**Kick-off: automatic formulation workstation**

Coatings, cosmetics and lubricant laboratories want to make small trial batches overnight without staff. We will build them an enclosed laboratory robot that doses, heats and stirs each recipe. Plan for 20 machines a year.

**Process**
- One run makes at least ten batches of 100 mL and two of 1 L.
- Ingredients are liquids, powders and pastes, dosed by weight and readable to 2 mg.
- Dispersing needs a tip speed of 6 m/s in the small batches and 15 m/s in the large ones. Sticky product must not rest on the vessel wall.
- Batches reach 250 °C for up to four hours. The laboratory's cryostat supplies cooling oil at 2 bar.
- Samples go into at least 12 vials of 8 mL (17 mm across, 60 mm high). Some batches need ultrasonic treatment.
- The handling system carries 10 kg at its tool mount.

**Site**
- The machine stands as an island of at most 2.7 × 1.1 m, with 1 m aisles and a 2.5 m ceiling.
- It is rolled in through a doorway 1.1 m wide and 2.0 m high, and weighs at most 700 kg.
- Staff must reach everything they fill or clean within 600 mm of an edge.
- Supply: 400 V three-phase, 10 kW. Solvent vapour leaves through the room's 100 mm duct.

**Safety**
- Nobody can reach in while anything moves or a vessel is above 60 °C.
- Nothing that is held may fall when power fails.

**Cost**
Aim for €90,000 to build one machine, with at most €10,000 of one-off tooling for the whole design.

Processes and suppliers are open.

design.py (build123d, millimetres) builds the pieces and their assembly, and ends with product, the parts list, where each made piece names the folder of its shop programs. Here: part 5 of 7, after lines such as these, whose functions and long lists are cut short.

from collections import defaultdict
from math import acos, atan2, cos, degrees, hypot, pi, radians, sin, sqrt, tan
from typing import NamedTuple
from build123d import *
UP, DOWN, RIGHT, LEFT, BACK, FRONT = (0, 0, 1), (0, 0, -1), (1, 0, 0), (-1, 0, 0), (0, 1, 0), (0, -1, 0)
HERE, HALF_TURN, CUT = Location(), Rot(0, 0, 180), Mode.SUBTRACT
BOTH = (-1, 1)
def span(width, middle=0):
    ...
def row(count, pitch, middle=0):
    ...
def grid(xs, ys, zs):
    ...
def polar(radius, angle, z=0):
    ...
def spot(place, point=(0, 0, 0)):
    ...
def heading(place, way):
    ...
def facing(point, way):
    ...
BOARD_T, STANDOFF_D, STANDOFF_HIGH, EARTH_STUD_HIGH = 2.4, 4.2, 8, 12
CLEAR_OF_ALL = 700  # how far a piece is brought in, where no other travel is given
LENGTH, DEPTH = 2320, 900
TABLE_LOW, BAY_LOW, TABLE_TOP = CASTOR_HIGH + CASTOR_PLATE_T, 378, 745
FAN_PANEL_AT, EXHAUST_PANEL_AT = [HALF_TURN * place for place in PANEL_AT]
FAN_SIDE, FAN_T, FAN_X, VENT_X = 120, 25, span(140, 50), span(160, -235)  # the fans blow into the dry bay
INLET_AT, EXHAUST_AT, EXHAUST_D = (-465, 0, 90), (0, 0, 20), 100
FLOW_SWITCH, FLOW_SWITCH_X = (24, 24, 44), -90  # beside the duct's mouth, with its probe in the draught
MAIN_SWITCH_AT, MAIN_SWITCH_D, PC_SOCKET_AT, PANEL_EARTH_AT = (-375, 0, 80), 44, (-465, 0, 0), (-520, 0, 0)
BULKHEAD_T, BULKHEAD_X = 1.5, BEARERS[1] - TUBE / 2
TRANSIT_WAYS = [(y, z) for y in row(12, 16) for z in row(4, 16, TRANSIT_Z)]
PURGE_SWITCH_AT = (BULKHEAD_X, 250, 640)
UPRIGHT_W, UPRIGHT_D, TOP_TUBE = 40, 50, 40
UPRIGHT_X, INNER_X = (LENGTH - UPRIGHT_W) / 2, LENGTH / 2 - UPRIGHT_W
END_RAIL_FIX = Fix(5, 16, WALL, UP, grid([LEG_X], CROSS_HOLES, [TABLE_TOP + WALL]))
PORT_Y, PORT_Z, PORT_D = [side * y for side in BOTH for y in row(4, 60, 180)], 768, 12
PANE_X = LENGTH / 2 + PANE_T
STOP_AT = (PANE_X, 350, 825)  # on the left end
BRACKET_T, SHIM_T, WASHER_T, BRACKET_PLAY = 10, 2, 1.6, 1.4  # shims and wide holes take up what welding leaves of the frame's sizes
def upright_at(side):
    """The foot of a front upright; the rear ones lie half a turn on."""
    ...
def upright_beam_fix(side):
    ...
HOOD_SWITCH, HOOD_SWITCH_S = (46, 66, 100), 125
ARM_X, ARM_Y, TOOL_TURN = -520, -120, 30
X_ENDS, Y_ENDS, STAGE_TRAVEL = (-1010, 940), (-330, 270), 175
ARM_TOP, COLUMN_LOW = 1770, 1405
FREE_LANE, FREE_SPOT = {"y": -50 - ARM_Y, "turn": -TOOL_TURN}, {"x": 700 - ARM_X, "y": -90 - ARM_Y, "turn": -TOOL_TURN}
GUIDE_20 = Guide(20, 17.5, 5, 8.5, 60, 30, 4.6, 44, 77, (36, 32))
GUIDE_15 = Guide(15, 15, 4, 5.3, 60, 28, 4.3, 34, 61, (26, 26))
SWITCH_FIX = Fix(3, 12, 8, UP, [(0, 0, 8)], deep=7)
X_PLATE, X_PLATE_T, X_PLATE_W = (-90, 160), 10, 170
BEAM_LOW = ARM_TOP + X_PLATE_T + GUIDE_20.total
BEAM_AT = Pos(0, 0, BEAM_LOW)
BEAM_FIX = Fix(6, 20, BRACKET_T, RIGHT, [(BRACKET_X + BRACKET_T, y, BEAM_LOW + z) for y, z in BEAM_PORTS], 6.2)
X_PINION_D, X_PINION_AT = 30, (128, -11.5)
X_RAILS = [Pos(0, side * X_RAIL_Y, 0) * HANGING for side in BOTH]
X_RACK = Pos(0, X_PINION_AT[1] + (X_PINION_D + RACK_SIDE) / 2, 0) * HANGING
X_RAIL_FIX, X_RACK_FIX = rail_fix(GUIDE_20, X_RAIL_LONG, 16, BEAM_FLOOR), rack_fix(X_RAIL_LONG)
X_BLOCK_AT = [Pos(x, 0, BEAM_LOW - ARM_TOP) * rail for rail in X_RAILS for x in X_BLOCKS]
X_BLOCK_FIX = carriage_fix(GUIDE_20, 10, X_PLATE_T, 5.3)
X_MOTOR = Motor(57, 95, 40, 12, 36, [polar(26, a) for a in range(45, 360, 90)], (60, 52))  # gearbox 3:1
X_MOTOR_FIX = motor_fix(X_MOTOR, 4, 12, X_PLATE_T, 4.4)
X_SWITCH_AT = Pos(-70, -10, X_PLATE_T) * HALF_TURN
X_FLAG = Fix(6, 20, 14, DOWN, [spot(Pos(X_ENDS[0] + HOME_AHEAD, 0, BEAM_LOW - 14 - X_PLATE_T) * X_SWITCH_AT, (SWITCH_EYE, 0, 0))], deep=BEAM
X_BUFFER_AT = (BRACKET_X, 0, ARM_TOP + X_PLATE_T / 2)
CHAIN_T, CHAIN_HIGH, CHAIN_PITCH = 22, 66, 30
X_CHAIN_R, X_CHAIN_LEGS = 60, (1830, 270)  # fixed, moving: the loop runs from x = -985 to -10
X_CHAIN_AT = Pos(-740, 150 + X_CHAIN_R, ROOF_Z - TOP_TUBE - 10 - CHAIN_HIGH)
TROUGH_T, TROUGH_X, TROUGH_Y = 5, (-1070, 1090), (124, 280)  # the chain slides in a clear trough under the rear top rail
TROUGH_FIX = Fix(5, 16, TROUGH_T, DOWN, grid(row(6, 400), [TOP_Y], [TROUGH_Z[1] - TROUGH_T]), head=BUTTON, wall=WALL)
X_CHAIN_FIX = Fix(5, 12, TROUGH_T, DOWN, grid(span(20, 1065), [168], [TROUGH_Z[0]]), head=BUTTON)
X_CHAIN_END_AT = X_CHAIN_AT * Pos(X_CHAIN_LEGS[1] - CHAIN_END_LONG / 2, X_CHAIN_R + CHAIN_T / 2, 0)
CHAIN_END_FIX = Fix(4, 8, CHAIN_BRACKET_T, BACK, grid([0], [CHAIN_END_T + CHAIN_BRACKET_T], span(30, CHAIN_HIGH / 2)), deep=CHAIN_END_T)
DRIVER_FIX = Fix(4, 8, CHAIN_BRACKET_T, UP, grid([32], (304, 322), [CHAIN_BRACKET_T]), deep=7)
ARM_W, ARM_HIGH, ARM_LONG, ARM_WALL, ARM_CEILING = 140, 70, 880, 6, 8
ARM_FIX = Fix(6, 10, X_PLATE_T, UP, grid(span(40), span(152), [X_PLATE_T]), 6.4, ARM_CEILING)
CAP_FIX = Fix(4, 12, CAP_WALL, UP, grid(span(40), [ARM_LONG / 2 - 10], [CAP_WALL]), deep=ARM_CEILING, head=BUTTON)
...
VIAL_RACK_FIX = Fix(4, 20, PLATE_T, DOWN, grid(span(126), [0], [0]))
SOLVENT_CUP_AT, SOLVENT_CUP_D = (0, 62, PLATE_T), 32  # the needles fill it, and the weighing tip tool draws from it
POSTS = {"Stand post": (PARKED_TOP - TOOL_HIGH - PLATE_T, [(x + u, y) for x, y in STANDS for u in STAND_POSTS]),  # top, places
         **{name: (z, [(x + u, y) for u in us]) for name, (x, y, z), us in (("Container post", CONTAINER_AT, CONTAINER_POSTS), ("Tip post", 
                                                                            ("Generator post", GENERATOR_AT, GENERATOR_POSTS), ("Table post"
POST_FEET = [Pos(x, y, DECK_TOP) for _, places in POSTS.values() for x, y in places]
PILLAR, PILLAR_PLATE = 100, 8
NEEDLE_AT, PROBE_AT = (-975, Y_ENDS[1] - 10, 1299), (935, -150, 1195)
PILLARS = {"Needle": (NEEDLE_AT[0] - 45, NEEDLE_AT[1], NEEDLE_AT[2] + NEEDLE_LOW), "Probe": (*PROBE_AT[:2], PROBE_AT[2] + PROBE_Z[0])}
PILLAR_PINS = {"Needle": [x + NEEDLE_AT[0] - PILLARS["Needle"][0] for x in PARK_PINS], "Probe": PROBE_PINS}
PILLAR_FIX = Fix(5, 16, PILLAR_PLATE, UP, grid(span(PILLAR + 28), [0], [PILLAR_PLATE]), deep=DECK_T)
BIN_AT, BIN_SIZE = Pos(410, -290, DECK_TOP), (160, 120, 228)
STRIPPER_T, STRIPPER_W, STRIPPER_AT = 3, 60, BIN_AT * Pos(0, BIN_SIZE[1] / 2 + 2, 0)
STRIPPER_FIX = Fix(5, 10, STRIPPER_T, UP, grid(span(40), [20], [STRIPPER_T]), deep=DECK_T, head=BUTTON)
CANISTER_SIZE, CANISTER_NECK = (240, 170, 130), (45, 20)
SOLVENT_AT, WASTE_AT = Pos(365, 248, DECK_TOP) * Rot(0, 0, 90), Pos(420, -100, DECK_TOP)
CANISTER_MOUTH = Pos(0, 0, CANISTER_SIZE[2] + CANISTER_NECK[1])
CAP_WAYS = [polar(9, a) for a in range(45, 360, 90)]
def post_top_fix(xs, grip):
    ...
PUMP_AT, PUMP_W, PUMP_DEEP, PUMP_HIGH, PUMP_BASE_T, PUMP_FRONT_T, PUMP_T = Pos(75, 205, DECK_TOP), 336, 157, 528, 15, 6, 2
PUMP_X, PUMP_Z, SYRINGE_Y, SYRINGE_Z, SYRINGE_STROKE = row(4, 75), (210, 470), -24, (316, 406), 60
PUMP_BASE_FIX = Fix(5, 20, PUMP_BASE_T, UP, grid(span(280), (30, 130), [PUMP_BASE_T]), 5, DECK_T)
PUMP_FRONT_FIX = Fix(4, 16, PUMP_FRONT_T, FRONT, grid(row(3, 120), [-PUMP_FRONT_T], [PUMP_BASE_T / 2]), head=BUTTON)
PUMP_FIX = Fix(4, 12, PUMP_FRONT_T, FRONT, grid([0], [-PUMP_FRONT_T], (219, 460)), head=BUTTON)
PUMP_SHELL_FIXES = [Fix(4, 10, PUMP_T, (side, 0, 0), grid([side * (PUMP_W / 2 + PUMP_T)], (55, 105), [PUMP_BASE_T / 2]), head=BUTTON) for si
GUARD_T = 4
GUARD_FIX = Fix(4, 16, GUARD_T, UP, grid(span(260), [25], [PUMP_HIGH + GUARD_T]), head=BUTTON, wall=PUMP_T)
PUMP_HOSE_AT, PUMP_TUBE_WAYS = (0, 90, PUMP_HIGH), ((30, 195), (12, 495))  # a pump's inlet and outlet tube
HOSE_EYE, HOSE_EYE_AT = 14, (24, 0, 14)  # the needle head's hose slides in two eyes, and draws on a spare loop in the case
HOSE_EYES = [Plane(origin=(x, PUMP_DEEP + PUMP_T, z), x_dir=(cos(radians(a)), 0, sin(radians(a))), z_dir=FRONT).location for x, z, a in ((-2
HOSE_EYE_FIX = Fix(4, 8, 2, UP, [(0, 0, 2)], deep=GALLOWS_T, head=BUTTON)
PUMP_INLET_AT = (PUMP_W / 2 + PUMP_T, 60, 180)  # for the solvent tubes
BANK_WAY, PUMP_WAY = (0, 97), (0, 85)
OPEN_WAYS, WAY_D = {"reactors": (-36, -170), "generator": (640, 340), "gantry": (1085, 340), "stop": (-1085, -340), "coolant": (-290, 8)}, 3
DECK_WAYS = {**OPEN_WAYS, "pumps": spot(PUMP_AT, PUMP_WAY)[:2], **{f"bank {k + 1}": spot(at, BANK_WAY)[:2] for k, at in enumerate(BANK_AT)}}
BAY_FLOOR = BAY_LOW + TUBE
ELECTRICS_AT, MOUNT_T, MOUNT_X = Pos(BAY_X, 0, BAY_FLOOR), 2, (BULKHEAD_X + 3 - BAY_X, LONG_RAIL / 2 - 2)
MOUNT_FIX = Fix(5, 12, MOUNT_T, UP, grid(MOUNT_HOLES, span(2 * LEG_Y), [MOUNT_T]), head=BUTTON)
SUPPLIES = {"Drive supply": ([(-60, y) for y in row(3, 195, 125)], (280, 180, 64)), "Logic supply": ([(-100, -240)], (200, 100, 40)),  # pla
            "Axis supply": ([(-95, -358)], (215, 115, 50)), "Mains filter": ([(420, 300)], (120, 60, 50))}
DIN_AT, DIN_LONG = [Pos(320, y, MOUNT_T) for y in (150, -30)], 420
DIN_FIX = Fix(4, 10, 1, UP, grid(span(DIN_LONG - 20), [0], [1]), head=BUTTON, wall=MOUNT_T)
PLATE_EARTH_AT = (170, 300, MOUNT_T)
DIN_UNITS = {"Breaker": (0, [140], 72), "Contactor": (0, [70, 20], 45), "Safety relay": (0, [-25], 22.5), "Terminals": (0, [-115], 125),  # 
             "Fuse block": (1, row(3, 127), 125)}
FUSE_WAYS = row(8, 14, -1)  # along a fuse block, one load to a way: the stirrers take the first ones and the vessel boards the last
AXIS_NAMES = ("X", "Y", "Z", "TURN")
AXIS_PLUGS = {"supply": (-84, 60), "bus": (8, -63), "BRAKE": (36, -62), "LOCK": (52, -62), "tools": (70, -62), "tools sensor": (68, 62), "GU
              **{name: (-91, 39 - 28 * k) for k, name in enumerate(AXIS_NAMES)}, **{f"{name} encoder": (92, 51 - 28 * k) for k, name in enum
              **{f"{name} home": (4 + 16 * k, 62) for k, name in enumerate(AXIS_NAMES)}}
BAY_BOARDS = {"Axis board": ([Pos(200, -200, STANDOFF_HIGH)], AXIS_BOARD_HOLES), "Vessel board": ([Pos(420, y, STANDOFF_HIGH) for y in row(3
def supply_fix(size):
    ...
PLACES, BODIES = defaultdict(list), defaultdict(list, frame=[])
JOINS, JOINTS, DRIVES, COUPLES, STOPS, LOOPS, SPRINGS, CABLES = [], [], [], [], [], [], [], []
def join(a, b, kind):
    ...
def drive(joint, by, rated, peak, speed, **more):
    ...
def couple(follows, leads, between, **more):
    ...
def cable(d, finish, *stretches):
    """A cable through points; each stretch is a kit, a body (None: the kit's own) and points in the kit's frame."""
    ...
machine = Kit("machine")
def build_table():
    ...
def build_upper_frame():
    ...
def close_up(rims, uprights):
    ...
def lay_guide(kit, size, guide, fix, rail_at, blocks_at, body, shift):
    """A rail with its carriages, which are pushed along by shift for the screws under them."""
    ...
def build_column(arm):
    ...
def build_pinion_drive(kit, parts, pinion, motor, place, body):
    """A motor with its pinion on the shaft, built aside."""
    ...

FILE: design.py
def build_gantry(upper):
    beam = upper.group("beam")
    carriage = upper.group("x carriage", Pos(ARM_X, 0, ARM_TOP), "x carriage")
    beam.put("Beam", BEAM_AT)
    for k, rail in enumerate(X_RAILS):
        lay_guide(beam, "X", GUIDE_20, X_RAIL_FIX, BEAM_AT * rail, [carriage.at * at for at in X_BLOCK_AT[2 * k:2 * k + 2]], "x carriage", (300, 0, 0))
    x_rack = beam.put("X rack", BEAM_AT * X_RACK, DOWN, 100)
    beam.screw(X_RACK_FIX.at(BEAM_AT * X_RACK))
    beam.screw(X_FLAG)
    x_plate = carriage.put("X plate")
    for dowel in carriage.puts("Dowel", [Pos(x, y, X_PLATE_T - 16) for x, y, _ in ARM_DOWELS], DOWN, 30):
        join(dowel, x_plate, "press")
    motor_at = Pos(*X_PINION_AT)
    motor, rotor, _, output, pinion = build_pinion_drive(carriage, ["X motor", ("X rotor", carriage.rotor("x rotor", spot(motor_at))), "X gearbox", ("X output", "x pinion")], "X pinion", X_MOTOR, motor_at, "x pinion")
    carriage.screw(X_MOTOR_FIX.at(motor_at))
    carriage.put("Home switch", X_SWITCH_AT, travel=40)
    carriage.screw(SWITCH_FIX.at(X_SWITCH_AT))
    beam.fit(carriage, DOWN, 100)
    beam.screw(X_BLOCK_FIX.at(*[carriage.at * at for at in X_BLOCK_AT]), "x carriage")
    for turn, end in zip((HALF_TURN, HERE), X_ENDS):
        beam.put("Beam bracket", turn, heading(turn, RIGHT), 60)
        beam.screw(BEAM_FIX.at(turn))
        buffer = beam.put("Buffer", turn * facing(X_BUFFER_AT, LEFT), heading(turn, LEFT), 20)
        STOPS.append({"joint": "x", "at": end - ARM_X, "between": [x_plate, buffer]})
    upper.fit(beam, DOWN, 1500)
    for turn in (HERE, HALF_TURN):
        for side in BOTH:
            upright, fix = turn * upright_at(side), upright_beam_fix(side)
            upper.put("Beam shim", upright * Pos(-side * (UPRIGHT_W + SHIM_T) / 2, 0, 0), heading(upright, FRONT), 100)
            upper.puts("Washer", [upright * facing(p, fix.way) for p in fix.under(WASHER_T)], heading(upright, fix.way), 30)
            upper.screw(fix.at(upright))
    upper.joint("x", "slide", "x carriage", (ARM_X, 0, BEAM_LOW), RIGHT, [end - ARM_X for end in X_ENDS], after=FREE_LANE)
    couple("x pinion", "x", (pinion, x_rack), ratio=360 / (pi * X_PINION_D), unit=True)
    couple("x rotor", "x pinion", (rotor, output), ratio=3, unit=True)
    drive("x", (motor, rotor), 120, 250, 500)

    arm = upper.group("arm", carriage.at, "x carriage")
    column, coupling, unlocked = build_column(arm)
    to_column = arm.at.inverse() * column.at
    arm.put("Arm")
    for k, rail in enumerate(Y_RAILS):
        lay_guide(arm, "Y", GUIDE_15, Y_RAIL_FIX, rail, [to_column * at for at in Y_BLOCK_AT[2 * k:2 * k + 2]], "y carriage", (0, 300, 0))
    y_rack = arm.put("Y rack", Y_RACK, DOWN, 120)
    arm.screw(Y_RACK_FIX.at(Y_RACK))
    arm.screw(Y_FLAG)
    slide = arm.group("y carriage", to_column, "y carriage")
    y_plate = slide.put("Y plate")
    hanger = slide.put("Column hanger", HERE, DOWN, 60)
    slide.screw(HANGER_FIX)
    motor, rotor, pinion = build_pinion_drive(slide, ["Y motor", ("Y rotor", "y pinion")], "Y pinion", Y_MOTOR, Y_MOTOR_AT, "y pinion")
    slide.screw(Y_MOTOR_FIX.at(Y_MOTOR_AT))
    slide.put("Home switch", Y_SWITCH_AT, travel=40)
    slide.screw(SWITCH_FIX.at(Y_SWITCH_AT))
    arm.fit(slide, DOWN, 150)
    arm.screw(Y_BLOCK_FIX.at(*[to_column * at for at in Y_BLOCK_AT]), "y carriage")
    arm.puts("Flat cable box", [to_column * at for at in FLAT_BOX_AT], DOWN, 80, "y carriage")
    arm.screw(FLAT_BOX_FIX.at(*[to_column * at for at in FLAT_BOX_AT]), "y carriage")
    arm.fit(column, DOWN, 200)
    for dowel in arm.puts("Long dowel", [to_column * facing(p, FRONT) for p in COLUMN_DOWELS], BACK, 30, "y carriage"):
        join(dowel, hanger, "press")
    arm.screw(COLUMN_FIX.at(to_column), "y carriage")
    arm.step([arm.lay("Y chain", to_column * Y_CHAIN_AT, "y chain"), arm.lay("Y chain end", ANCHOR_AT), arm.lay("Y chain bracket", to_column, "y carriage")], FRONT, 500)
    arm.screw(Y_CHAIN_FIX.at(to_column), "y carriage", 60)
    arm.put("Chain anchor", HERE, LEFT, 60)
    arm.screw(ANCHOR_FIX)
    arm.screw(CHAIN_END_FIX.at(ANCHOR_AT))
    for turn, end in zip((HALF_TURN, HERE), Y_ENDS):
        cap = arm.group(f"cap at {end}", turn)
        cap.put("Arm cap")
        buffer = cap.put("Buffer", facing(Y_BUFFER_AT, FRONT), FRONT, 60)
        arm.fit(cap, heading(turn, BACK), 60)
        arm.screw(CAP_FIX.at(turn))
        STOPS.append({"joint": "y", "at": end - ARM_Y, "between": [y_plate, buffer]})
    upper.put("Chain trough", HERE, [(0, 0, -1), (0, CLEAR_OF_ALL, 0)])
    upper.screw(TROUGH_FIX, travel=120)
    upper.fit(arm, [(0, 0, -20), (0, -1200, 0)])
    upper.screw(ARM_FIX.at(arm.at), "x carriage")
    upper.step([upper.lay("X chain", X_CHAIN_AT), upper.lay("X chain end", X_CHAIN_END_AT, "x carriage")], BACK)
    upper.screw(X_CHAIN_FIX)
    upper.put("Chain driver", arm.at, UP, 120, "x carriage")
    upper.screw(DRIVER_FIX.at(arm.at), "x carriage")
    upper.screw(CHAIN_END_FIX.at(X_CHAIN_END_AT), "x carriage")
    arm.joint("y", "slide", "y carriage", (0, ARM_Y, -ARM_CEILING), BACK, [end - ARM_Y for end in Y_ENDS])  # with a tool on, the rear 250 are free only over an empty stand
    couple("y pinion", "y", (pinion, y_rack), ratio=-360 / (pi * Y_PINION_D), unit=True)
    drive("y", (motor, rotor), 50, 90, 400)
    arm.joint("y chain", "slide", "y chain", spot(to_column * Y_CHAIN_AT), BACK, [(end - ARM_Y) / 2 for end in Y_ENDS])
    COUPLES.append({"follows": "y chain", "drive": "y", "ratio": 0.5, "cable": True})  # chain and cables roll their loop along at half the carriage's speed
    return arm, column, coupling, unlocked


def fit_spigot(kit, fix=spigot_fix()):
    kit.put("Spigot", travel=60)
    kit.screw(fix)


def fit_boss(kit):
    boss = kit.put("Boss", travel=60)
    kit.screw(BOSS_FIX)
    join(kit.put("Clocking pin", Pos(PIN_X, 0, -1), travel=40), boss, "press")
    join(kit.put("Contact pads", Pos(CONTACT_X, 0, -TOOL_T), travel=40), boss, "glue")


def fit_dosing_head(tool, kind, cover):
    kit, barrel, powder = tool.group(f"{tool.name} head"), TIP if kind == "Tip" else CARTRIDGE, kind == "Powder"
    moving, motor = f"{tool.name} {'auger' if powder else 'piston'}", tool.group(f"{tool.name} motor", DOSER_AT)
    case, output = motor.unit(["Auger motor", ("Auger rotor", moving)] if powder else [f"{kind} actuator", (f"{kind} rod", moving)])
    motor.put("Auger dog" if powder else "Claw", travel=30, body=moving)
    motor.screw(DOG_FIX if powder else CLAW_FIX, moving)
    kit.put("Head shelf")
    kit.fit(motor, UP, 60)
    kit.screw(DOSER_FIX.at(DOSER_AT))
    kit.put("Tip fork" if kind == "Tip" else "Cartridge fork", HERE, DOWN, 30)
    kit.screw(FORK_FIX)
    kit.put("Head plate", HERE, LEFT, 30)
    kit.screw(HEAD_SHELF_FIX)
    kit.put(f"{cover} head cover", travel=300)
    kit.screw(HEAD_COVER_FIX)
    tool.fit(kit, RIGHT, 80)
    tool.screw(HEAD_PLATE_FIX)
    outer, inner = {"Tip": ("Tip", "Tip piston"), "Paste": ("Cartridge", "Cartridge piston"), "Powder": ("Powder container", "Auger")}[kind]
    tool.step([tool.lay(outer, BARREL_AT), tool.lay(inner, BARREL_AT, moving)], RIGHT, 80)
    for point, way in barrel.detents:  # they are set against the first barrel; later ones snap past them
        tool.put("Ball plunger", facing(point, way), way, 30)
    if powder:
        drive(tool.rotor(moving, spot(DOSER_AT)), (case, output), 0.2, 0.5, 720)
    else:
        tool.joint(moving, "slide", moving, spot(DOSER_AT), DOWN, (0, barrel.stroke))
        drive(moving, (case, output), *((200, 300, 10) if kind == "Tip" else (500, 700, 5)))


def build_weighing_tool(name, at, kind, cover, body=None):
    kit = machine.group(name, at, body)
    kit.base = kit.put("Tool base")
    kit.put("Weigh cell", travel=100)
    kit.screw(CELL_FIX)
    back, bridge, shell, front = (kit.group(f"{name} {part}") for part in ("back", "bridge", "shell", "front"))
    back.standoffs(back.put("Tool back"), TOOL_BOARD_AT, TOOL_BOARD_HOLES)
    back.board("Tool board", TOOL_BOARD_AT, TOOL_BOARD_HOLES)
    bridge.put("Tool bridge")
    fit_spigot(bridge)
    fit_boss(bridge)
    join(shell.put("Tool shell"), shell.put("Tool heel", HERE, LEFT, 30), "weld")  # TIG
    shell.put("Grommet", facing((TOOL_X[1], 0, WIRE_HOLE_Z), RIGHT), RIGHT, 20)
    face = front.put("Tool front")
    join(front.unit(["Display", "Display glass"], HERE, FRONT, 40)[0], face, "glue")
    join(front.put("Tare button", facing(BUTTON_AT, FRONT), FRONT, 40), face, "glue")
    for group, way, travel, fixes in ((back, BACK, 80, []), (bridge, UP, 80, FACE_FIXES[1:]), (shell, UP, 250, SHELL_FIXES), (front, FRONT, 80, FACE_FIXES[:1])):
        kit.fit(group, way, travel)
        for fix in fixes:
            kit.screw(fix)
    fit_dosing_head(kit, kind, cover)
    return kit


def build_needle_head(at):
    kit = machine.group("needle head", at)
    kit.put("Needle plate")
    kit.base = kit.put("Needle foot", HERE, DOWN, 60)
    kit.screw(NEEDLE_FOOT_FIX)
    spreader = kit.group("spreader")
    near = spreader.put("Needle end", Pos(NEEDLE_ENDS[0], 0, 0))
    units = {}
    for side, pair, at in zip(BOTH, ("outer", "inner"), SPREAD_AT):
        turning = kit.rotor(f"{pair} spread screw", spot(at), RIGHT)
        units[side] = turning, *spreader.unit(["Spread motor", ("Spread screw", turning)], at, LEFT, 260)
        spreader.screw(SPREAD_FIX.at(at))
    rod = spreader.put("Guide rod", facing((NEEDLE_ENDS[0] - 5, 0, GUIDE_ROD_Z), RIGHT), RIGHT, 260)
    for k, share in enumerate(row(4, 1)):
        name, x, side = f"needle {k + 1}", SPREAD_X + share * NEEDLE_PITCHES[0], 1 if abs(share) < 1 else -1
        turning, motor, screw = units[side]
        slide = spreader.group(name, Pos(x, 0, 0), name)
        carrier = slide.put("Needle carrier", Rot(0, 0, 90 - 90 * side))
        stands_out = (side if share > 0 else -side, 0, 0)
        nut = slide.put("Spread nut", facing((-stands_out[0] * CARRIER_T / 2, side * SPREAD_Y, SPREAD_Z), stands_out), stands_out, 20)
        join(nut, carrier, "glue")
        slide.put("Needle", Pos(0, 0, SPREAD_Z - 15), DOWN, 30)
        spreader.fit(slide, RIGHT, 160)
        travel = share * (NEEDLE_PITCHES[1] - NEEDLE_PITCHES[0])
        leads = {"after": {"needle 4": 3 * travel}} if k == 2 else {}  # the outer pair makes room first
        kit.joint(name, "slide", name, (x, 0, SPREAD_Z), RIGHT, sorted((0, travel)), **leads)
        if leads:
            collar = spreader.put("Stop collar", facing((x + travel + SPREAD_NUT_LONG - CARRIER_T / 2, SPREAD_Y, SPREAD_Z), RIGHT), RIGHT, 160, turning)
            join(collar, screw, "clamp")
            STOPS.append({"joint": name, "at": travel, "between": [nut, collar]})
        if share < 0:
            couple(name, turning, (nut, screw), ratio=SPREAD_LEAD / 360, unit=True)
        else:
            couple(turning, name, (screw, nut), ratio=-360 / SPREAD_LEAD, unit=True)
            drive(name, (motor, screw), 20, 60, 20)
    far = spreader.put("Needle end", Pos(NEEDLE_ENDS[1], 0, 0), RIGHT, 40)
    for bush in spreader.puts("Spread bush", [facing((NEEDLE_ENDS[1] - 5, side * SPREAD_Y, SPREAD_Z), RIGHT) for side in BOTH], RIGHT, 40):
        join(bush, far, "glue")
    for end in (near, far):
        join(rod, end, "press")
    fit_spigot(kit)
    kit.fit(spreader, DOWN, 80)
    kit.screw(NEEDLE_END_FIX.at(*[Pos(x, 0, 0) for x in NEEDLE_ENDS]))
    fit_boss(kit)
    return kit


def build_probe(at):
    kit = machine.group("ultrasonic probe", at)
    kit.base = kit.put("Probe body")
    kit.put("Converter", HERE, DOWN, 150)
    kit.screw(CONVERTER_FIX, travel=30)
    head = kit.group("probe head")
    head.put("Probe head")
    fit_spigot(head, spigot_fix(PROBE_FIX.grip))
    kit.fit(head, travel=60)
    kit.screw(PROBE_FIX)
    fit_boss(kit)
    return kit


def build_vessel(base, v, place, number):
    kit, stirrer, scraper, pinion = base.group(f"vessel {number}", place), f"stirrer {number}", f"scraper {number}", f"scraper pinion {number}"
    cup, jacket = kit.put(f"{v.name} cup"), kit.put(f"{v.name} jacket", travel=200)
    join(jacket, cup, "weld")  # TIG, tight all round
    join(kit.put(f"{v.name} heater", Pos(0, 0, CUP_FLOOR + 2), travel=200), jacket, "clamp")
    join(kit.put("Lip seal", Pos(0, 0, CUP_BOSS[1]), DOWN, 30), cup, "press")
    for point, way in v.nipples:
        kit.put("Nipple", facing(point, way), way, 20)
    kit.put("Temperature probe", facing(polar(v.jacket / 2, PROBE_ANGLE, PROBE_HEIGHT), polar(1, PROBE_ANGLE)), polar(1, PROBE_ANGLE), 20)
    holder = kit.group(f"foot {number}")
    foot = holder.put("Vessel foot")
    _, inner = holder.bearing("3000", Pos(0, 0, BEARING_Z), stirrer, UP)
    shaft = holder.put("Stirrer shaft", travel=60, body=stirrer)
    join(holder.put("Cup seat", travel=60), foot, "press")
    hub = holder.put("Shaft coupling", HERE, DOWN, 40, stirrer)
    kit.fit(holder, DOWN, 60)
    kit.screw(CUP_FIX)
    kit.put(f"{v.name} disc", travel=250, body=stirrer)
    kit.screw(DISC_FIX, stirrer, 200)
    lid, motor_at = kit.group(f"lid {number}"), Pos(0, -v.offset, v.seat)
    meshed = Rot(0, 0, 180 / v.teeth[1])
    lid.put(f"{v.name} lid base")
    gearmotor = lid.step([lid.lay(f"{v.name} scraper motor", motor_at), lid.lay(f"{v.name} scraper output", motor_at * meshed, pinion)], DOWN, 40)
    lid.screw(v.gearmotor_fix.at(motor_at))
    carrier = lid.group(f"scraper carrier {number}", body=scraper)
    ring = carrier.put(f"{v.name} ring gear", Pos(0, 0, v.level))
    join(carrier.put(f"{v.name} scraper", HERE, DOWN, 20), ring, "weld")  # TIG from above, dressed flush
    carrier.put(f"{v.name} blade", HERE, [(0, 3, 0), (0, 0, -200)])  # from below, past the ring gear's skirt
    carrier.screw(v.blade_fix)
    _, race = carrier.unit([(f"{v.name} lid bearing outer", lid.body), f"{v.name} lid bearing inner"], Pos(0, 0, v.level - v.bearing[2]), DOWN, 170)
    lid.fit(carrier, travel=170)
    small = lid.put(f"{v.name} lid pinion", Pos(0, -v.offset, v.level) * meshed, travel=30, body=pinion)
    lid.put(f"{v.name} lid cap", travel=30)
    lid.screw(v.cap_fix)
    ears = v.ear_fix.points
    lid.screw(v.ear_fix._replace(points=ears if v is SMALL else ears[:1]))
    if v is LARGE:
        lid.put("Lid knob", Pos(*ears[1]), travel=30)
    kit.fit(lid, travel=200)
    kit.put("Thumb screw", facing(*v.lock), v.lock[1], 20)
    base.fit(kit, travel=100)
    underneath = base.group(f"stirrer motor {number}", place)
    motor = underneath.unit(["Stirrer motor", ("Stirrer rotor", stirrer)], Pos(0, 0, -BASE_T))
    motor_hub = underneath.put("Motor hub", travel=30, body=stirrer)
    base.fit(underneath, DOWN, 60)
    base.screw(STIRRER_FIX.at(place))
    for a, b, kind in ((inner, shaft, "press"), (hub, shaft, "clamp"), (motor_hub, motor[1], "clamp"), (small, gearmotor[1], "press"), (race, ring, "press")):
        join(a, b, kind)
    drive(kit.rotor(stirrer, (0, 0, BEARING_Z)), motor, 0.6, 1.8, 36000)
    drive(kit.rotor(scraper, (0, 0, v.level)), gearmotor, *((1, 2, 1200) if v is SMALL else (4, 8, 1200)))
    couple(kit.rotor(pinion, (0, -v.offset, v.level)), scraper, (small, ring), ratio=-v.teeth[0] / v.teeth[1])
    return kit


def mount_in_sheet(kit, piece, points, way):
    places = [facing(point, way) for point in points]
    kit.puts(piece, places, way, 60)
    kit.puts("Panel nut", [place * Pos(0, 0, -COVER_T - 6) for place in places], tuple(-v for v in way), 30)


def build_bank(number, at):
    kit = machine.group(f"bank {number + 1}", at)
    kit.put("Bank base")
    kit.vessels = [build_vessel(kit, SMALL, Pos(x, 0, 0), number * len(BANK_X) + k + 1) for k, x in enumerate(BANK_X)]
    kit.puts("Bank end", BANK_ENDS, travel=300)
    kit.screw(BANK_END_FIX.at(*BANK_ENDS))
    for board in BANK_BOARDS:
        kit.puts("Board post", [board * Pos(x, y, -STANDOFF_HIGH) for x, y, _ in VESSEL_BOARD_HOLES], travel=30)
        kit.board("Vessel board", board, VESSEL_BOARD_HOLES)
    front = kit.group(f"front of bank {number + 1}")
    front.put("Bank front")
    for piece, (x0, y, z), way in (("Valve", VALVE_AT, UP), ("Plug socket", PLUG_AT, FRONT)):
        mount_in_sheet(front, piece, grid([x + x0 for x in BANK_X], [y], [z]), way)
    for piece, hole in (("Grommet", LEAD_HOLE), ("Hose grommet", HOSE_HOLE)):
        front.puts(piece, [Pos(x, 0, 0) * facing(hole, FRONT) for x in BANK_X], FRONT, 20)
    kit.fit(front, travel=300)
    kit.screw(BANK_FRONT_FIX.at(*BANK_ENDS))
    kit.put("Bank lid", travel=300)
    kit.screw(BANK_LID_FIX.at(*BANK_ENDS))
    machine.fit(kit, travel=400)
    machine.screw(BANK_FIX.at(at), travel=260)
    return kit


def build_pump_station():
    kit = machine.group("pump station", PUMP_AT)
    kit.steps = machine.steps
    kit.put("Pump base")
    kit.screw(PUMP_BASE_FIX)
    kit.put("Pump front")
    kit.screw(PUMP_FRONT_FIX)
    for k, x in enumerate(PUMP_X):
        name = f"syringe {k + 1}"
        pump, _, plunger = kit.step([kit.lay("Pump", Pos(x, 0, 0)), kit.lay("Syringe", Pos(x, SYRINGE_Y, 0)), kit.lay("Plunger", Pos(x, 0, 0), name)], BACK, 100)
        kit.joint(name, "slide", name, (x, SYRINGE_Y, SYRINGE_Z[0]), DOWN, (0, SYRINGE_STROKE))
        drive(name, (pump, plunger), 150, 220, 30)
    kit.screw(PUMP_FIX.at(*[Pos(x, 0, 0) for x in PUMP_X]))
    case, guard = kit.group("pump case"), kit.group("pump guard")
    left, right = case.put("Left pump shell"), case.put("Right pump shell", HERE, RIGHT, 30)
    back, gallows = case.put("Pump back", HERE, BACK, 60), case.put("Gallows", HERE, BACK, 60)
    for a, b in ((left, right), (left, back), (right, back), (gallows, back)):
        join(a, b, "weld")  # TIG
    for shell, point in zip((left, right), GUARD_FIX.points):
        case.rivet_nuts(shell, GUARD_FIX._replace(points=[point]))
    for point, way in ((PUMP_HOSE_AT, UP), (PUMP_INLET_AT, RIGHT)):
        case.put("Hose grommet", facing(point, way), way, 20)
    case.puts("Hose eye", HOSE_EYES, FRONT, 40)
    case.screw(HOSE_EYE_FIX.at(*HOSE_EYES))
    kit.fit(case)
    for fix in PUMP_SHELL_FIXES:
        kit.screw(fix)
    pane = guard.put("Guard")
    for side in BOTH:
        join(guard.put("Guard cheek", Pos(side * (PUMP_W / 2 + PUMP_T - GUARD_T / 2), 0, 0), (side, 0, 0), 30), pane, "glue")  # solvent cement
    kit.fit(guard)
    kit.screw(GUARD_FIX)
    return kit


def park(tool, on, travel=250):
    machine.fit(tool, travel=travel)
    join(tool.base, on, "rests")


def build_stands():
    for name, (_, places) in POSTS.items():
        machine.puts(name, [Pos(x, y, DECK_TOP) for x, y in places])
    machine.screw(POST_FIX.at(*POST_FEET), travel=130)
    tools = []
    plates = []
    for x, y in STANDS:
        stand = Pos(x, y, POSTS["Stand post"][0])
        plates.append(machine.put("Stand plate", stand))
        machine.screw(post_top_fix(STAND_POSTS, PLATE_T).at(stand))
        for pin in machine.puts("Park pin", [stand * Pos(u, 0, PLATE_T - 8) for u in PARK_PINS], travel=40):
            join(pin, plates[-1], "press")
    for (name, x, kind, cover), plate in zip(PARKED, plates):
        tools.append(build_weighing_tool(name, Pos(x, PARKED_Y, PARKED_TOP), kind, cover))
        park(tools[-1], plate)
    for name, (x, y, z) in PILLARS.items():
        pillar = machine.group(f"{name.lower()} pillar", Pos(x, y, DECK_TOP))
        foot, tube, top = pillar.put("Pillar foot"), pillar.put(f"{name} pillar", Pos(0, 0, PILLAR_PLATE)), pillar.put(f"{name} pillar top", Pos(0, 0, z - DECK_TOP))
        join(tube, foot, "weld")  # TIG
        join(top, tube, "weld")
        machine.fit(pillar)
        machine.screw(PILLAR_FIX.at(pillar.at))
        for pin in machine.puts("Park pin", [Pos(x + u, y, z - 8) for u in PILLAR_PINS[name]], travel=40):
            join(pin, top, "press")
        tools.append(build_needle_head(Pos(*NEEDLE_AT)) if name == "Needle" else build_probe(Pos(*PROBE_AT)))
        park(tools[-1], top, 400)
    at = Pos(*CONTAINER_AT)
    rack = machine.put("Container rack", at, travel=100)
    machine.screw(post_top_fix(CONTAINER_POSTS, 30).at(at))
    for x in CONTAINER_X:
        join(machine.unit(["Container", "Container cap"], at * Pos(x, 0, 30), travel=200)[0], rack, "rests")
    at, high = Pos(*TIP_RACK_AT), TIP_RACK_SIZE[2]
    rack = machine.put("Tip rack", at)
    machine.screw(post_top_fix(TIP_POSTS, high).at(at))
    for x in TIP_X:
        join(machine.unit(["Tip", "Tip piston"], at * Pos(x, 0, high - TIP_SEAT + TIP.long), travel=150)[0], rack, "rests")
    at = Pos(*GENERATOR_AT)
    machine.put("Generator shelf", at)
    machine.screw(post_top_fix(GENERATOR_POSTS, PLATE_T).at(at))
    machine.unit(["Generator", "Keypad"], at)
    machine.screw(GENERATOR_FIX.at(at))
    at = Pos(*TABLE_AT)
    table = machine.put("Vial table", at)
    join(machine.put("Solvent cup", at * Pos(*SOLVENT_CUP_AT), travel=100), table, "rests")
    machine.puts("Table cap", [at * Pos(x, 0, PLATE_T) for x in TABLE_POSTS], travel=60)
    rack = machine.put("Vial rack", at)
    machine.screw(VIAL_RACK_FIX.at(at))
    for vial in machine.puts("Vial", [at * Pos(x, y, PLATE_T + VIAL_RACK[2] - 24) for x, y, _ in VIALS], travel=80):
        join(vial, rack, "rests")
    return tools

def build_service_bay():
    kit = machine.group("electrics", ELECTRICS_AT)
    plate = kit.put("Electrical plate")
    for piece, (places, holes) in BAY_BOARDS.items():
        for place in places:
            kit.standoffs(plate, place, holes)
            kit.board(piece, place, holes)
    for name, (places, size) in SUPPLIES.items():
        kit.puts(name, [Pos(*at) for at in places], travel=100)
        kit.screw(supply_fix(size).at(*[Pos(*at) for at in places]))
    kit.earth(plate, PLATE_EARTH_AT, UP)
    kit.rivet_nuts(plate, DIN_FIX.at(*DIN_AT))
    for k, at in enumerate(DIN_AT):
        strip = kit.group(f"top-hat rail {k + 1}", at)
        rail = strip.put("Top-hat rail")
        for x, name in sorted(((x, name) for name, (on, xs, _) in DIN_UNITS.items() if on == k for x in xs), reverse=True):
            join(strip.put(name, Pos(x, 0, 0), LEFT, DIN_LONG), rail, "clamp")
        kit.fit(strip, travel=100)
        kit.screw(DIN_FIX.at(at), travel=90)
    machine.fit(kit, [(0, 0, 12), (0, -1000, 0)])
    for side in BOTH:
        fix = MOUNT_FIX._replace(points=[p for p in MOUNT_FIX.points if p[1] * side > 0])
        machine.screw(fix.at(ELECTRICS_AT), onward=(0, side * 100, 0))


def build_deck():
    deck = machine.put("Deck")
    machine.screw(DECK_FIX)
    machine.screw(DECK_EARTH_FIX, travel=130)
    for bush in machine.puts("Deck bush", [Pos(x, y, DECK_TOP) for x, y in OPEN_WAYS.values()], travel=30):
        join(bush, deck, "press")
    valves = machine.group("large vessels' valves", VALVE_BRACKET_AT)
    valves.put("Valve bracket")
    mount_in_sheet(valves, "Valve", LARGE_VALVES, UP)
    machine.fit(valves, travel=100)
    machine.screw(VALVE_BRACKET_FIX.at(VALVE_BRACKET_AT), travel=120)
    machine.puts("Manifold", MANIFOLD_AT, DOWN, 100)
    machine.screw(MANIFOLD_FIX.at(*MANIFOLD_AT))
    pumps = build_pump_station()
    banks = [build_bank(k, at) for k, at in enumerate(BANK_AT)]
    reactors = machine.group("reactors", REACTOR_AT)
    reactors.put("Reactor base")
    reactors.vessels = [build_vessel(reactors, LARGE, Pos(x, 0, 0) * Rot(0, 0, -90), 2 * len(BANK_X) + k + 1) for k, x in enumerate(REACTOR_X)]
    machine.fit(reactors, travel=400)
    machine.screw(REACTOR_FIX.at(REACTOR_AT))
    machine.put("Tip stripper", STRIPPER_AT)
    machine.screw(STRIPPER_FIX.at(STRIPPER_AT), travel=260)
    join(machine.put("Waste bin", BIN_AT, [(0, -20, 0), (0, 0, CLEAR_OF_ALL)]), deck, "rests")
    for at, top in ((SOLVENT_AT, "Canister cap"), (WASTE_AT, "Rinse well")):
        canister = machine.put("Canister", at, [(0, 0, 250), (0, -CLEAR_OF_ALL, 0)])
        join(canister, deck, "rests")
        join(machine.put(top, at * CANISTER_MOUTH, travel=100), canister, "rests")
    return pumps, banks, reactors, build_stands()


LEAD, BUS, HOSE, EARTH = "black rubber", "grey rubber", "white plastic", "#9ab820 plastic"


def under_deck(way, *onward):
    """Down through one of the deck's ways, and on through the service bay."""
    x, y = DECK_WAYS[way]
    return machine, None, *[(x, y, z) for z in (DECK_TOP + 22, TABLE_TOP - 20, TABLE_TOP - 150)], *onward


FREE_WAYS = TRANSIT_WAYS[::-1]


def into_dry_bay():
    """Through the next free way of the bulkhead's cable entry plate."""
    y, z = FREE_WAYS.pop()
    return machine, None, *[(BULKHEAD_X + x, y, z) for x in (-70, -20, 10, 50)]


def at_rail(name, side, shift=0, copy=0):
    """The end of a cable at a unit on a top-hat rail, from above its side toward +y or -y."""
    rail, xs, _ = DIN_UNITS[name]
    return machine, None, *[spot(ELECTRICS_AT * DIN_AT[rail], (xs[copy] + shift, side * y, z)) for y, z in ((70, 110), (34, 85), (32, 50))]


def at_supply(name, shift, copy=0):
    places, size = SUPPLIES[name]
    return machine, None, *[spot(ELECTRICS_AT * Pos(*places[copy]), (size[0] / 2 + x, shift, z)) for x, z in ((25, 100), (0, 60), (-7, 22))]


def at_board(name, plug, copy=0):
    plugs = AXIS_PLUGS if name == "Axis board" else VESSEL_PLUGS
    return machine, None, *[spot(ELECTRICS_AT * BAY_BOARDS[name][0][copy], (*plugs[plug], z)) for z in (90, BOARD_T)]


def backward(stretch):
    return *stretch[:2], *stretch[:1:-1]


def wire_service_bay():
    inlet_x, _, inlet_z = spot(FAN_PANEL_AT, INLET_AT)
    switch = lambda shift: [spot(FAN_PANEL_AT, (MAIN_SWITCH_AT[0] + shift, y, MAIN_SWITCH_AT[2])) for y in (58.5, 95)]
    cable(12, LEAD, (machine, None, *[(inlet_x, DEPTH / 2 + y, inlet_z) for y in (35, -90)], *switch(-10)[::-1]))
    cable(12, LEAD, (machine, None, *switch(10)), at_rail("Breaker", 1))
    cable(5, BUS, (machine, None, *[spot(FAN_PANEL_AT, (PC_SOCKET_AT[0], y, PC_SOCKET_AT[2])) for y in (10.5, 60)]), at_rail("Terminals", 1, 40))
    stud = lambda place: [spot(place, (0, 0, z)) for z in (EARTH_STUD_HIGH, 50)]
    earth = machine, None, *stud(ELECTRICS_AT * Pos(*PLATE_EARTH_AT))[::-1]
    cable(4, EARTH, (machine, None, *[(inlet_x, DEPTH / 2 + y, inlet_z) for y in (35, -50)]), earth)
    for place in PLACES["Earth stud"]:  # panels, table and upper frame
        x, y, z = spot(place)
        if z > TABLE_TOP:
            cable(4, EARTH, (machine, None, *stud(place)[:1], spot(place, (0, 0, 28))), under_deck("gantry"), earth)
        elif z > BAY_FLOOR + MOUNT_T:
            cable(4, EARTH, (machine, None, *stud(place)), *[into_dry_bay()] if x < BULKHEAD_X else [(machine, None, (x - 150, y / 2, 585))], earth)
    cable(4, EARTH, (machine, None, *[DECK_EARTH_FIX.under(-z)[0] for z in (2, 70)]), earth)
    runs = [(10, LEAD, at_rail("Breaker", -1, 15), at_supply("Mains filter", -12)), (10, LEAD, at_supply("Mains filter", 12), at_rail("Contactor", 1)),
            (10, LEAD, at_rail("Contactor", -1), at_rail("Contactor", -1, 0, 1)), (7, LEAD, at_rail("Breaker", -1, -15), at_supply("Logic supply", 25)),
            (8, BUS, at_supply("Logic supply", -25), at_rail("Terminals", -1, -50)), (4, BUS, at_rail("Terminals", 1, 52), at_rail("Safety relay", 1)),
            (7, LEAD, at_rail("Contactor", 1, 14, 1), at_supply("Axis supply", 25)), (8, BUS, at_supply("Axis supply", -25), at_board("Axis board", "supply")),
            (5, BUS, at_rail("Terminals", -1, 14), at_board("Axis board", "bus")), (4, BUS, at_rail("Terminals", -1, 28), at_board("Axis board", "GUARD")),
            (4, EARTH, at_rail("Terminals", 1, -50), earth), *[(4, BUS, at_rail("Safety relay", 1, 6), at_rail("Contactor", 1, -14, k)) for k in range(2)]]
    for k in range(3):  # a supply and a fuse block for each bank, and for the large vessels
        runs += [(9, LEAD, at_rail("Contactor", 1, 0, 1), at_supply("Drive supply", 50, k)), (20, BUS, at_supply("Drive supply", -50, k), at_rail("Fuse block", 1, -40, k)),
                 (8, BUS, at_rail("Fuse block", -1, FUSE_WAYS[k - len(REACTOR_X)], 2), at_board("Vessel board", "supply", k)), (4, BUS, at_rail("Terminals", -1, 40), at_board("Vessel board", "bus", k))]
    for d, finish, start, end in runs:
        cable(d, finish, backward(start), end)
    branches = {"BRAKE": "Z", "LOCK": "tools", **{plug: plug.split()[0] for plug in AXIS_PLUGS if " " in plug}}
    for plug, trunk in branches.items():  # the gantry's hybrid cables fan out over the board
        cable(4, BUS, backward(at_board("Axis board", plug)), at_board("Axis board", trunk)[:3])
    for x in FAN_X:
        cable(3, LEAD, (machine, None, spot(FAN_PANEL_AT, (x, FAN_T, 0)), spot(FAN_PANEL_AT, (x - 30, 70, 0))), at_rail("Terminals", 1, -30))
    relay = at_rail("Safety relay", -1)
    cable(4, BUS, (machine, None, *[spot(facing(PURGE_SWITCH_AT, RIGHT), (0, 0, z)) for z in (30, 90)]), relay)
    cable(5, BUS, (machine, None, *[(-x, -STOP_AT[1], STOP_AT[2]) for x in (PANE_X, INNER_X + 5, INNER_X - 20)]), under_deck("stop"), into_dry_bay(), relay)
    for turn, way in ((HERE, [under_deck("stop"), into_dry_bay()]), (HALF_TURN, [under_deck("gantry")])):
        plug = [spot(turn * upright_at(-1), (UPRIGHT_W / 2 + HOOD_SWITCH[0] / 2, HOOD_SWITCH[1] / 2 + y, HOOD_SWITCH_S + z)) for y, z in ((20, 0), (50, -10), (55, -70))]
        cable(6, LEAD, (machine, None, *plug), *way, relay)
    cable(4, BUS, backward(at_rail("Terminals", -1, 54)), relay)  # the hood switches' bolts


def wire_gantry(arm, column, coupling):
    chain_x, chain_y, chain_z = spot(X_CHAIN_AT)
    motor_x, motor_y = X_PINION_AT
    encoder = -X_MOTOR.gearbox[1] - X_MOTOR.length

    def to_arm(k):
        """From the axis board up the rear right upright, through the X chain and down to the arm."""
        z, end = chain_z + 14 + 9.5 * k, chain_x + X_CHAIN_LEGS[1]
        riser = [spot(HALF_TURN * upright_at(-1), (UPRIGHT_W / 2 + 9, 9 * k - 14, s)) for s in (290, 330, 560, 790, 830)]
        loop = [(chain_x - X_CHAIN_R * sin(radians(a)), chain_y - X_CHAIN_R * cos(radians(a)), z) for a in (0, 60, 120, 180)]
        return [backward(at_board("Axis board", (*AXIS_NAMES, "tools")[k])), backward(under_deck("gantry")),
                (machine, None, (1058, 310, 930), (1058, 310, 1040), *riser, (INNER_X - 21, 185, 1735), *[(INNER_X - x, chain_y - X_CHAIN_R, z - dz) for x, dz in ((20, 22), (32, 0), (90, 0))]),
                (machine, "x carriage", *loop, (end, chain_y + X_CHAIN_R, z), (end + 45 + 6 * k, TROUGH_Y[1] + 12, z - 6), (end + 75 + 8 * k, TROUGH_Y[1] + 22, ARM_TOP - 10), (ARM_X + 160 + 6 * k, 215, ARM_TOP - 50))]

    def to_column(k):
        """From the nest at the X motor over the arm to the Y chain's fixed end, and round the chain."""
        z, y = 16 + 11 * k, X_PLATE_W / 2 + 7 + 8 * k
        hoop = [spot(Y_CHAIN_AT, (-Y_CHAIN_R * sin(radians(a)), Y_CHAIN_R * cos(radians(a)), z)) for a in (0, 45, 90, 135, 180)]
        entry = [spot(ANCHOR_AT, (x, -CHAIN_T / 2, z + rise)) for x, rise in ((Y_CHAIN_ROLL + 75, 30), (Y_CHAIN_ROLL + 45, 0), (Y_CHAIN_ROLL, 0), (0, 0), (-30, 0))]
        return [(arm, None, (170 + 9 * k, 70, -60), (178 + 9 * k, -30, -110 - 6 * k), (130, 45, -150 + 8 * k), (105, y, -50), (92, y, -5), (55, y, 7), (-55, y, 7), (-95, y, -15), *entry),
                (column, "y chain", *hoop), (column, None, spot(Y_CHAIN_AT, (Y_CHAIN_LEGS[0], -Y_CHAIN_R, z)))]

    def to_box(side, z):
        """From the Y chain's moving end up under the arm, and forward beside the column to a flat cable's box."""
        x, y = side * (FIXED_W / 2 + 4.3), FLAT_Y + FLAT_BOX[1] / 2
        across = [(45, 165, 262), (0, 178, 270), (-50, 165, 285)] if side < 0 else [(66, 130, 270), (57, 138, z - 12)]
        return column, None, *across, (x, 112, z), (x, 70, z), (x, 36, z), (side * FLAT_X[1], y, Y_PLATE_LOW - FLAT_BOX[2] / 2)

    def rolling(side, bend_on):
        """Down from the box, round the bend and up beside the inner cover."""
        (inner, outer), r = FLAT_X, (FLAT_X[1] - FLAT_X[0]) / 2
        bend = [(side * (outer - r + r * cos(radians(a))), FLAT_Y, FLAT_BEND_Z - r * sin(radians(a))) for a in (0, 60, 120, 180)]
        return (column, None, (side * outer, FLAT_Y, Y_PLATE_LOW - FLAT_BOX[2]), (side * outer, FLAT_Y, HEAD_Z[1])), (column, bend_on, *bend)

    top = COVERS["inner"][3][1]
    over_cover = lambda side: [(side * x, FLAT_Y, z) for x, z in ((FLAT_X[0], top - 20), (FLAT_X[0], top), (WRIST_W / 2 + 1, top + 2.5), (WRIST_W / 2 - 1, top))]
    cable(8, LEAD, *to_arm(0), (arm, None, (motor_x + 70, 70, -80), (motor_x + 55, 10, encoder - 25), (motor_x + 10, motor_y, encoder - 28), (motor_x, motor_y, encoder)))
    cable(8, LEAD, *to_arm(1), *to_column(0), (column, None, (62, 120, 232), (25, 131, Y_PLATE_LOW - Y_MOTOR.length + 8)))
    cable(6, LEAD, *to_arm(2), *to_column(1), to_box(-1, 308))
    cable(5, BUS, *to_arm(3), *to_column(2), to_box(1, 303))
    cable(5, LEAD, *to_arm(4), *to_column(3), to_box(1, 312))
    cable(FLAT_T, BUS, *rolling(-1, None), (column, "middle stage", *over_cover(-1), (-Z_MOTOR.side / 2, FLAT_Y, top - 12)))
    junction = (TURN_MOTOR.side / 2, FLAT_Y, 125)  # on the turn motor
    cable(FLAT_T, BUS, *rolling(1, "middle stage"), (column, "inner stage", *over_cover(1), *[(WRIST_W / 2 - 1, FLAT_Y, z) for z in (top - 20, 140)], junction))
    cable(4, LEAD, (column, "inner stage", junction, (25.5, 6, 112), (27, 17.5, 96), (35, 19, 70), (36, 19, 25), (40, 21, 3), (32, 35, -3), (0, 48, -3), (-40, 30, -3)),
          (coupling, None, *[polar(55, a, 30 - a / 40) for a in range(150, 720, 45)], (60, -8, 11), *[(SOCKET_D / 2 + x, *LEAD_BUSH_AT[1:]) for x in (6, 0, -6)], (CONTACT_X, 0, FLANGE_T)))
    cable(2.5, LEAD, (column, "inner stage", junction, (25, -22, 108), *[spot(TURN_SWITCH_AT, (0, 0, z)) for z in (75, 55, TURN_SWITCH[1])]))
    cable(2.5, LEAD, (coupling, None, (CONTACT_X, 0, FLANGE_T), (29, 4, 10), (29, 12, 11), (25, 17, 14)))  # lock coil
    cable(1.5, LEAD, (coupling, None, (CONTACT_X, 0, FLANGE_T), polar(27, 25, 9), polar(26, 55, 9), spot(LOCK_SENSOR_AT, (4, 0, 1.5))))
    cable(3, LEAD, (arm, None, spot(X_SWITCH_AT, (-6, 0, 4)), (40, -10, 14), (X_PLATE[1] + 10, 20, 14), (motor_x + 60, 30, -60), (motor_x + 25, motor_y, encoder + 10)))
    cable(3, LEAD, (column, None, spot(Y_SWITCH_AT, (-6, 0, 4)), (-20, -40, Y_PLATE_TOP + 4), (-20, Y_PLATE_Y[1] - 4, Y_PLATE_TOP + 4), (-20, Y_PLATE_Y[1] + 5, Y_PLATE_LOW), (-10, 156, Y_PLATE_LOW - 70)))
    cable(3, LEAD, (column, None, spot(Z_SWITCH_AT, (-4, 4, 4)), (-20, FIXED_Y[0] - 4, 312), (-48, FIXED_Y[0] - 5, 315), (-56, 50, 315), (-55, 28, 315), spot(FLAT_BOX_AT[0], (0, FLAT_BOX[1] / 2, -4))))


def wire_tool(tool):
    board = lambda x, y: [spot(TOOL_BOARD_AT, (x, y, z)) for z in (BOARD_T, 18)]
    for d, end in ((4, [*board(36, 0), (15, 8, -35), (CONTACT_X, 0, -20), (CONTACT_X, 0, -TOOL_T)]), (4, [*board(-20, -22), (-70, 10, CELL_TOP)]),
                   (3, [*board(-20, 22), (DISPLAY_AT[0], 10 - TOOL_W / 2, DISPLAY_AT[1])]),
                   *[(1.5, [*board(u - 5, -24), (25 + u, -20, -100), (BUTTON_AT[0] + u, BUTTON_AT[1] + 11, BUTTON_AT[2] + 3)]) for u in span(3)],
                   (4, [*board(20, -22), (40, 0, WIRE_HOLE_Z), (NOZZLE_X - AUGER_MOTOR.side / 2, 0, WIRE_HOLE_Z)])):
        cable(d, BUS, (tool, None, *end))


def wire_vessels(banks, reactors):
    motor_lead = (0, 0, -BASE_T - STIRRER_MOTOR.length), (0, 15, -BASE_T - STIRRER_MOTOR.length - 35)
    manifold = lambda which, place: (machine, None, *[spot(MANIFOLD_AT[which], (32 * place, 0, -z)) for z in (150, 85, 44)])
    for at, y, lane in zip(MANIFOLD_AT, (PORT_Y[3], PORT_Y[4]), span(14, OPEN_WAYS["coolant"][1])):  # flow and return of the cryostat; the other ports are spare
        x = OPEN_WAYS["coolant"][0]
        cable(10, HOSE, (machine, None, (INNER_X - 4, y, PORT_Z), (INNER_X - 50, y, PORT_Z), (INNER_X - 200, lane, DECK_TOP + 6), (x + 130, lane, DECK_TOP + 6), (x + 35, lane, DECK_TOP + 40),
                         (x, lane, DECK_TOP + 10), (x, lane, TABLE_TOP - 50), *[spot(at, (MANIFOLD_SIZE[0] / 2 + u, 0, -z)) for u, z in ((120, 95), (55, 30), (18, 15))]))
    for k, bank in enumerate(banks):
        way = f"bank {k + 1}"
        for at, fuse in zip(BANK_BOARDS, FUSE_WAYS[len(BANK_X):]):
            for d, name, end in ((8, "supply", at_rail("Fuse block", -1, fuse, k)), (4, "bus", at_rail("Terminals", -1, 40))):
                cable(d, BUS, (bank, None, *[spot(at, (*VESSEL_PLUGS[name], z)) for z in (BOARD_T, 45)], (*BANK_WAY, 45)), under_deck(way), into_dry_bay(), end)
        for n, (x, vessel) in enumerate(zip(BANK_X, bank.vessels)):
            plug = lambda kind: (bank, None, *[spot(BANK_BOARDS[x > 0], (*VESSEL_PLUGS[f"{kind}{n % 3 + 1}"], z)) for z in (28, BOARD_T)])
            through = lambda shift: [(LEAD_HOLE[0] + shift, LEAD_HOLE[1] + y, LEAD_HOLE[2]) for y in (-3, 4, 12)]
            (inlet, _), (outlet, outward) = SMALL.nipples
            cable(6, LEAD, (vessel, None, *motor_lead), (machine, None, (-200, -20 * k, 570)), into_dry_bay(), at_rail("Fuse block", -1, FUSE_WAYS[n], k))
            cable(4, LEAD, (vessel, None, (0, -SMALL.offset, SMALL.seat - SMALL.motor[1]), (14, -50, 82), (44, -25, 91), (52, 20, 146), (38, 50, 182), (PLUG_AT[0], PLUG_AT[1] - 3, PLUG_AT[2])))
            cable(4, LEAD, (vessel, None, (PLUG_AT[0], PLUG_AT[1] + 12, PLUG_AT[2]), (PLUG_AT[0], 118, 160)), plug("SCRAPER"))
            cable(2.5, BUS, (vessel, None, polar(SMALL.jacket / 2 + 9, PROBE_ANGLE, PROBE_HEIGHT), *through(1.7)), plug("PT"))
            cable(3, LEAD, (vessel, None, polar(SMALL.jacket / 2 + 3, 50, 69), (31, 35, 62), *through(-1.6)), plug("HEATER"))
            cable(3, LEAD, (vessel, None, (VALVE_AT[0] + 4, VALVE_AT[1], VALVE_AT[2] - 12), (0, 70, 110)), plug("VALVE"))
            valve_out, valve_in = [spot(Pos(*VALVE_AT), port) for port in VALVE_PORTS]
            cable(5, HOSE, (vessel, None, (0, inlet[1] + 8, inlet[2]), (1, 52, inlet[2] + 1), (-8, 64, 105), valve_out))
            cable(5, HOSE, (vessel, None, valve_in, (-8, 72, 115), (0, 95, 90)), (bank, None, (x / 3, 120, 70)), under_deck(way), manifold(0, 6 * k + n - 7))
            cable(5, HOSE, (vessel, None, tuple(Vector(outlet) + Vector(outward) * 8), (-50, -20, 122), (-46, 18, 100), (-14, 39, 88), (-3, 43, 84), (-3, 52, 84), (-2, 75, 80)), (bank, None, (x / 3, 110, 70)), under_deck(way),
                  manifold(1, 6 * k + n - 7))
    for n, vessel in enumerate(reactors.vessels):
        down = (vessel, None, (-80, -20, 30)), (machine, None, (DECK_WAYS["reactors"][0] + 25 * (n - 1), DECK_WAYS["reactors"][1], BASE_TOP + 40)), under_deck("reactors")
        cable(6, LEAD, (vessel, None, *motor_lead), (machine, None, (200, -120, 570)), into_dry_bay(), at_rail("Fuse block", -1, FUSE_WAYS[n], 2))
        for kind, d, start in (("SCRAPER", 5, [(-x, -LARGE.offset, LARGE.seat - LARGE.motor[1] - z) for x, z in ((0, 0), (0, 35), (70, 80))]),
                               ("HEATER", 6, [polar(LARGE.jacket / 2 + r, 170, 69) for r in (3, 20)]),
                               ("PT", 2.5, [polar(LARGE.jacket / 2 + 9, PROBE_ANGLE, PROBE_HEIGHT), polar(80, 70, 45), polar(80, 130, 35)])):
            cable(d, LEAD, (vessel, None, *start), *down, into_dry_bay(), at_board("Vessel board", f"{kind}1", n))
        for zone in ("HEATER2", "HEATER3"):
            cable(3, LEAD, backward(at_board("Vessel board", zone, n)), at_board("Vessel board", "HEATER1", n)[:3])
        inlet, outlet = [(vessel, None, *[tuple(Vector(point) + Vector(outward) * r) for r in (8, 25)], polar(88, 150 if outward[0] > -0.5 else 190, 35)) for point, outward in LARGE.nipples]
        valve = VALVE_BRACKET_AT * Pos(*LARGE_VALVES[n])
        valve_out, valve_in, valve_lead = [(machine, None, spot(valve, port), spot(valve, (port[0], -12, -45)), spot(valve, (-20, -26, -50))) for port in (*VALVE_PORTS, (0, 4, -12))]
        cable(5, HOSE, inlet, (machine, None, *valve_out[:1:-1]))
        cable(5, HOSE, valve_in, *down[1:], manifold(0, 5 + n))
        cable(5, HOSE, outlet, *down, manifold(1, 5 + n))
        cable(3, LEAD, valve_lead, *down[1:], into_dry_bay(), at_board("Vessel board", "VALVE1", n))


def wire_deck(pumps, needles, probe):
    for k, x in enumerate(PUMP_X):
        way = into_dry_bay()
        cable(6, BUS, (pumps, None, (x, 100, PUMP_Z[0]), (x, 95, 120)), under_deck("pumps"), way, at_rail("Terminals", -1, 8 * k - 30))  # 24 V and the bus
        (u, low), (w, high) = PUMP_TUBE_WAYS
        inlet = [spot(facing(PUMP_INLET_AT, RIGHT), polar(3, 90 * k, z)) for z in (-20, 15)]
        cable(3, HOSE, (pumps, None, (x + 19, -28, SYRINGE_Z[1] + 19), (x + u, -30, SYRINGE_Z[1] - 10), (x + u, -28, low + 30), *[(x + u, y, low) for y in (-13, -6, 0, 10)], (x / 8 + 130, 45, low - 10), *inlet),
              (machine, None, *[spot(SOLVENT_AT * CANISTER_MOUTH * Pos(*CAP_WAYS[k]), (0, y, z)) for y, z in ((40, 36), (0, 20), (0, 0), (0, 4 - CANISTER_SIZE[2] - CANISTER_NECK[1]))]))
        cable(3, HOSE, (pumps, None, (x, -28, SYRINGE_Z[1] + 38), (x + w, -28, high - 15), *[(x + w, y, high) for y in (-13, -6, 0, 10)], (x / 4 + 50, 110, high), (90, 138, high - 30)))
    cable(5, BUS, backward(at_rail("Safety relay", -1, -6)), at_rail("Terminals", -1, -40))  # the pumps' switched 24 V
    eyes = [spot(PUMP_AT * eye, HOSE_EYE_AT) for eye in HOSE_EYES]
    hose = [(x, 350, z) for x, z in ((122, 1358), eyes[1][::2], (5, 1410), (-76, 1467), eyes[0][::2], (-176, 1537), (-210, 1532), (-281, 1466), (-343, 1416), (-396, 1396), (-496, 1383), (-608, 1381), (-752, 1399))]
    spare = [(x, 138, z) for x, z in ((90, PUMP_HIGH - 63), (90, 110), (45, 60), (0, 110), (0, PUMP_HIGH - 90))]
    cable(11, LEAD, (pumps, None, *spare, *[(*PUMP_HOSE_AT[:2], PUMP_HIGH + z) for z in (-15, 12)]), (machine, None, (100, 325, 1328), *hose[:7]))
    cable(17, HOSE, (machine, None, *hose[6:10]))  # spiral wrap
    cable(11, LEAD, (machine, None, *hose[9:]), (needles, None, (135, 85, 70), (SPREAD_X + 10, 80, -10), (SPREAD_X, 65, -45)))
    for k, x in enumerate(row(4, NEEDLE_PITCHES[0], SPREAD_X)):
        y, z = NEEDLE_INLET[1], SPREAD_Z - 15 + NEEDLE_INLET[2]
        cable(3, HOSE, (needles, None, (SPREAD_X, 65, -45)), (needles, f"needle {k + 1}", (x, 40, z), (x, y, z)))
    for side in BOTH:
        cable(3, BUS, (needles, None, (CONTACT_X + 1.5, 0, -TOOL_T), (CONTACT_X + 1.5, 0, BRIDGE_Z[0] - 2), (32, side * 40, -17), (20, side * 50, -25), (-5, side * (SPREAD_Y + SPREAD_MOTOR.side / 2), SPREAD_Z)))
    x, y, z = GENERATOR_AT
    for d, finish, rise, end in ((7, LEAD, 40, at_rail("Contactor", 1, -8, 1)), (4, BUS, 60, at_board("Axis board", "SONIC")), (5, LEAD, 80, at_board("Axis board", "tools")[:3])):  # mains, start, output
        cable(d, finish, (machine, None, (x + GENERATOR_SIZE[0] / 2, y + 40, z + rise), (x + 90 + rise / 4, y + 40, z + rise - 30)), under_deck("generator"), end)
    cable(3, LEAD, (probe, None, (CONTACT_X, 0, -TOOL_T), (CONTACT_X - 1, 0, PROBE_Z[1]), (18, 0, PROBE_Z[1] - 3), (6, 0, PROBE_Z[1] - 4), (0, 0, PROBE_Z[1] - 8)))
    flow = [spot(EXHAUST_PANEL_AT * Pos(*EXHAUST_AT), (FLOW_SWITCH_X, y, 0)) for y in (FLOW_SWITCH[1], 80)]
    cable(4, BUS, (machine, None, *flow), into_dry_bay(), at_rail("Safety relay", -1))


def build():
    build_table()
    build_service_bay()
    pumps, banks, reactors, (*parked, needles, probe) = build_deck()
    upper, rims, uprights = build_upper_frame()
    arm, column, coupling, unlocked = build_gantry(upper)
    machine.fit(upper, travel=1200)
    for turn in (HERE, HALF_TURN):
        machine.screw(END_RAIL_FIX.at(turn), travel=130, onward=heading(turn, (100, 0, 0)))
    carried = build_weighing_tool("carried tool", coupling.at * Pos(0, 0, -BOSS_TOP), "Tip", "Short", "spindle")
    machine.fit(carried, [(0, 0, -40), (0, -700, 0)], aside=unlocked)
    close_up(rims, uprights)
    wire_service_bay()
    wire_gantry(arm, column, coupling)
    for tool in (*parked, carried):
        wire_tool(tool)
    wire_vessels(banks, reactors)
    wire_deck(pumps, needles, probe)
    return {"on": coupling.spindle, "at": spot(coupling.at), "payload_kg": 10}


def over(point, turn):
    """The axes' values that bring the tip over a point of the deck, with the tool turned that far from +x."""
    x, y, _ = polar(NOZZLE_X, turn)
    return {"x": point[0] - x - ARM_X, "y": point[1] - y - ARM_Y, "turn": turn - TOOL_TURN}


STEEL, INOX, ACID_PROOF, ALU, PROFILE, SHEET_ALU = "mild steel S235", "stainless steel 304", "stainless steel 316", "aluminium 6061-T6", "aluminium 6063-T6", "aluminium 5052-H32"
ACRYLIC, ACETAL, HARD_INOX = "acrylic", "acetal (POM)", "stainless steel 420"
PPS = "PPS-GF40"  # bears 250 C for hours; for days on end it would be PEEK
BLUE, WHITE, BLACK, SILVER, BRUSHED, CREAM = "#0a82d8 paint", "#ecebe8 paint", "black anodised aluminium", "aluminium", "stainless steel", "#ebe2c4 plastic"
CASTOR, STOP, HINGE = "levelling castor 75, 750 kg, plate 95 x 95", "emergency stop station, two NC contacts, 24 V", "cast stainless butt hinge 60 x 68 x 5, 2000 N"
STRUT, MAINS = "gas spring 8/18, stroke 190, 500 N, damped over its whole stroke, eyes", "lockable three-pole main switch 400 V 25 A, front mounting"
LOCKING_STRUT = f"{STRUT}, with locking tube 1000 N, released by hand"
RAIL_20, RAIL_15, RAIL_MINI = "profile rail 20 with two carriages, 2210 long", "profile rail 15 with two carriages, 860 long", "miniature profile rail 15 with two carriages, 263 long"
X_RACK_SET, Y_RACK_SET = "rack set module 1.5, 2210 long, pinion 20 teeth", "rack set module 1.5, 850 long, pinion 16 teeth"
X_CHAIN, Y_CHAIN = "energy chain 22 x 66, R60, 2290 long, with two end brackets", "energy chain 22 x 66, R85, 720 long, with two end brackets"
X_DRIVE = "stepper motor NEMA 23, 1.9 N m, 2.8 A, with encoder and planetary gearbox 3:1"
Y_DRIVE = "stepper motor NEMA 23, 1.2 N m, 2.8 A, flange tapped M4, with encoder"
Z_DRIVE = "stepper motor NEMA 23, 1.9 N m, 2.8 A, flange tapped M4, with encoder and spring brake 24 V 1 N m"

TURN_DRIVE = "stepper motor NEMA 17, 0.3 N m, 1.3 A, with encoder and low-backlash planetary gearbox 30:1"
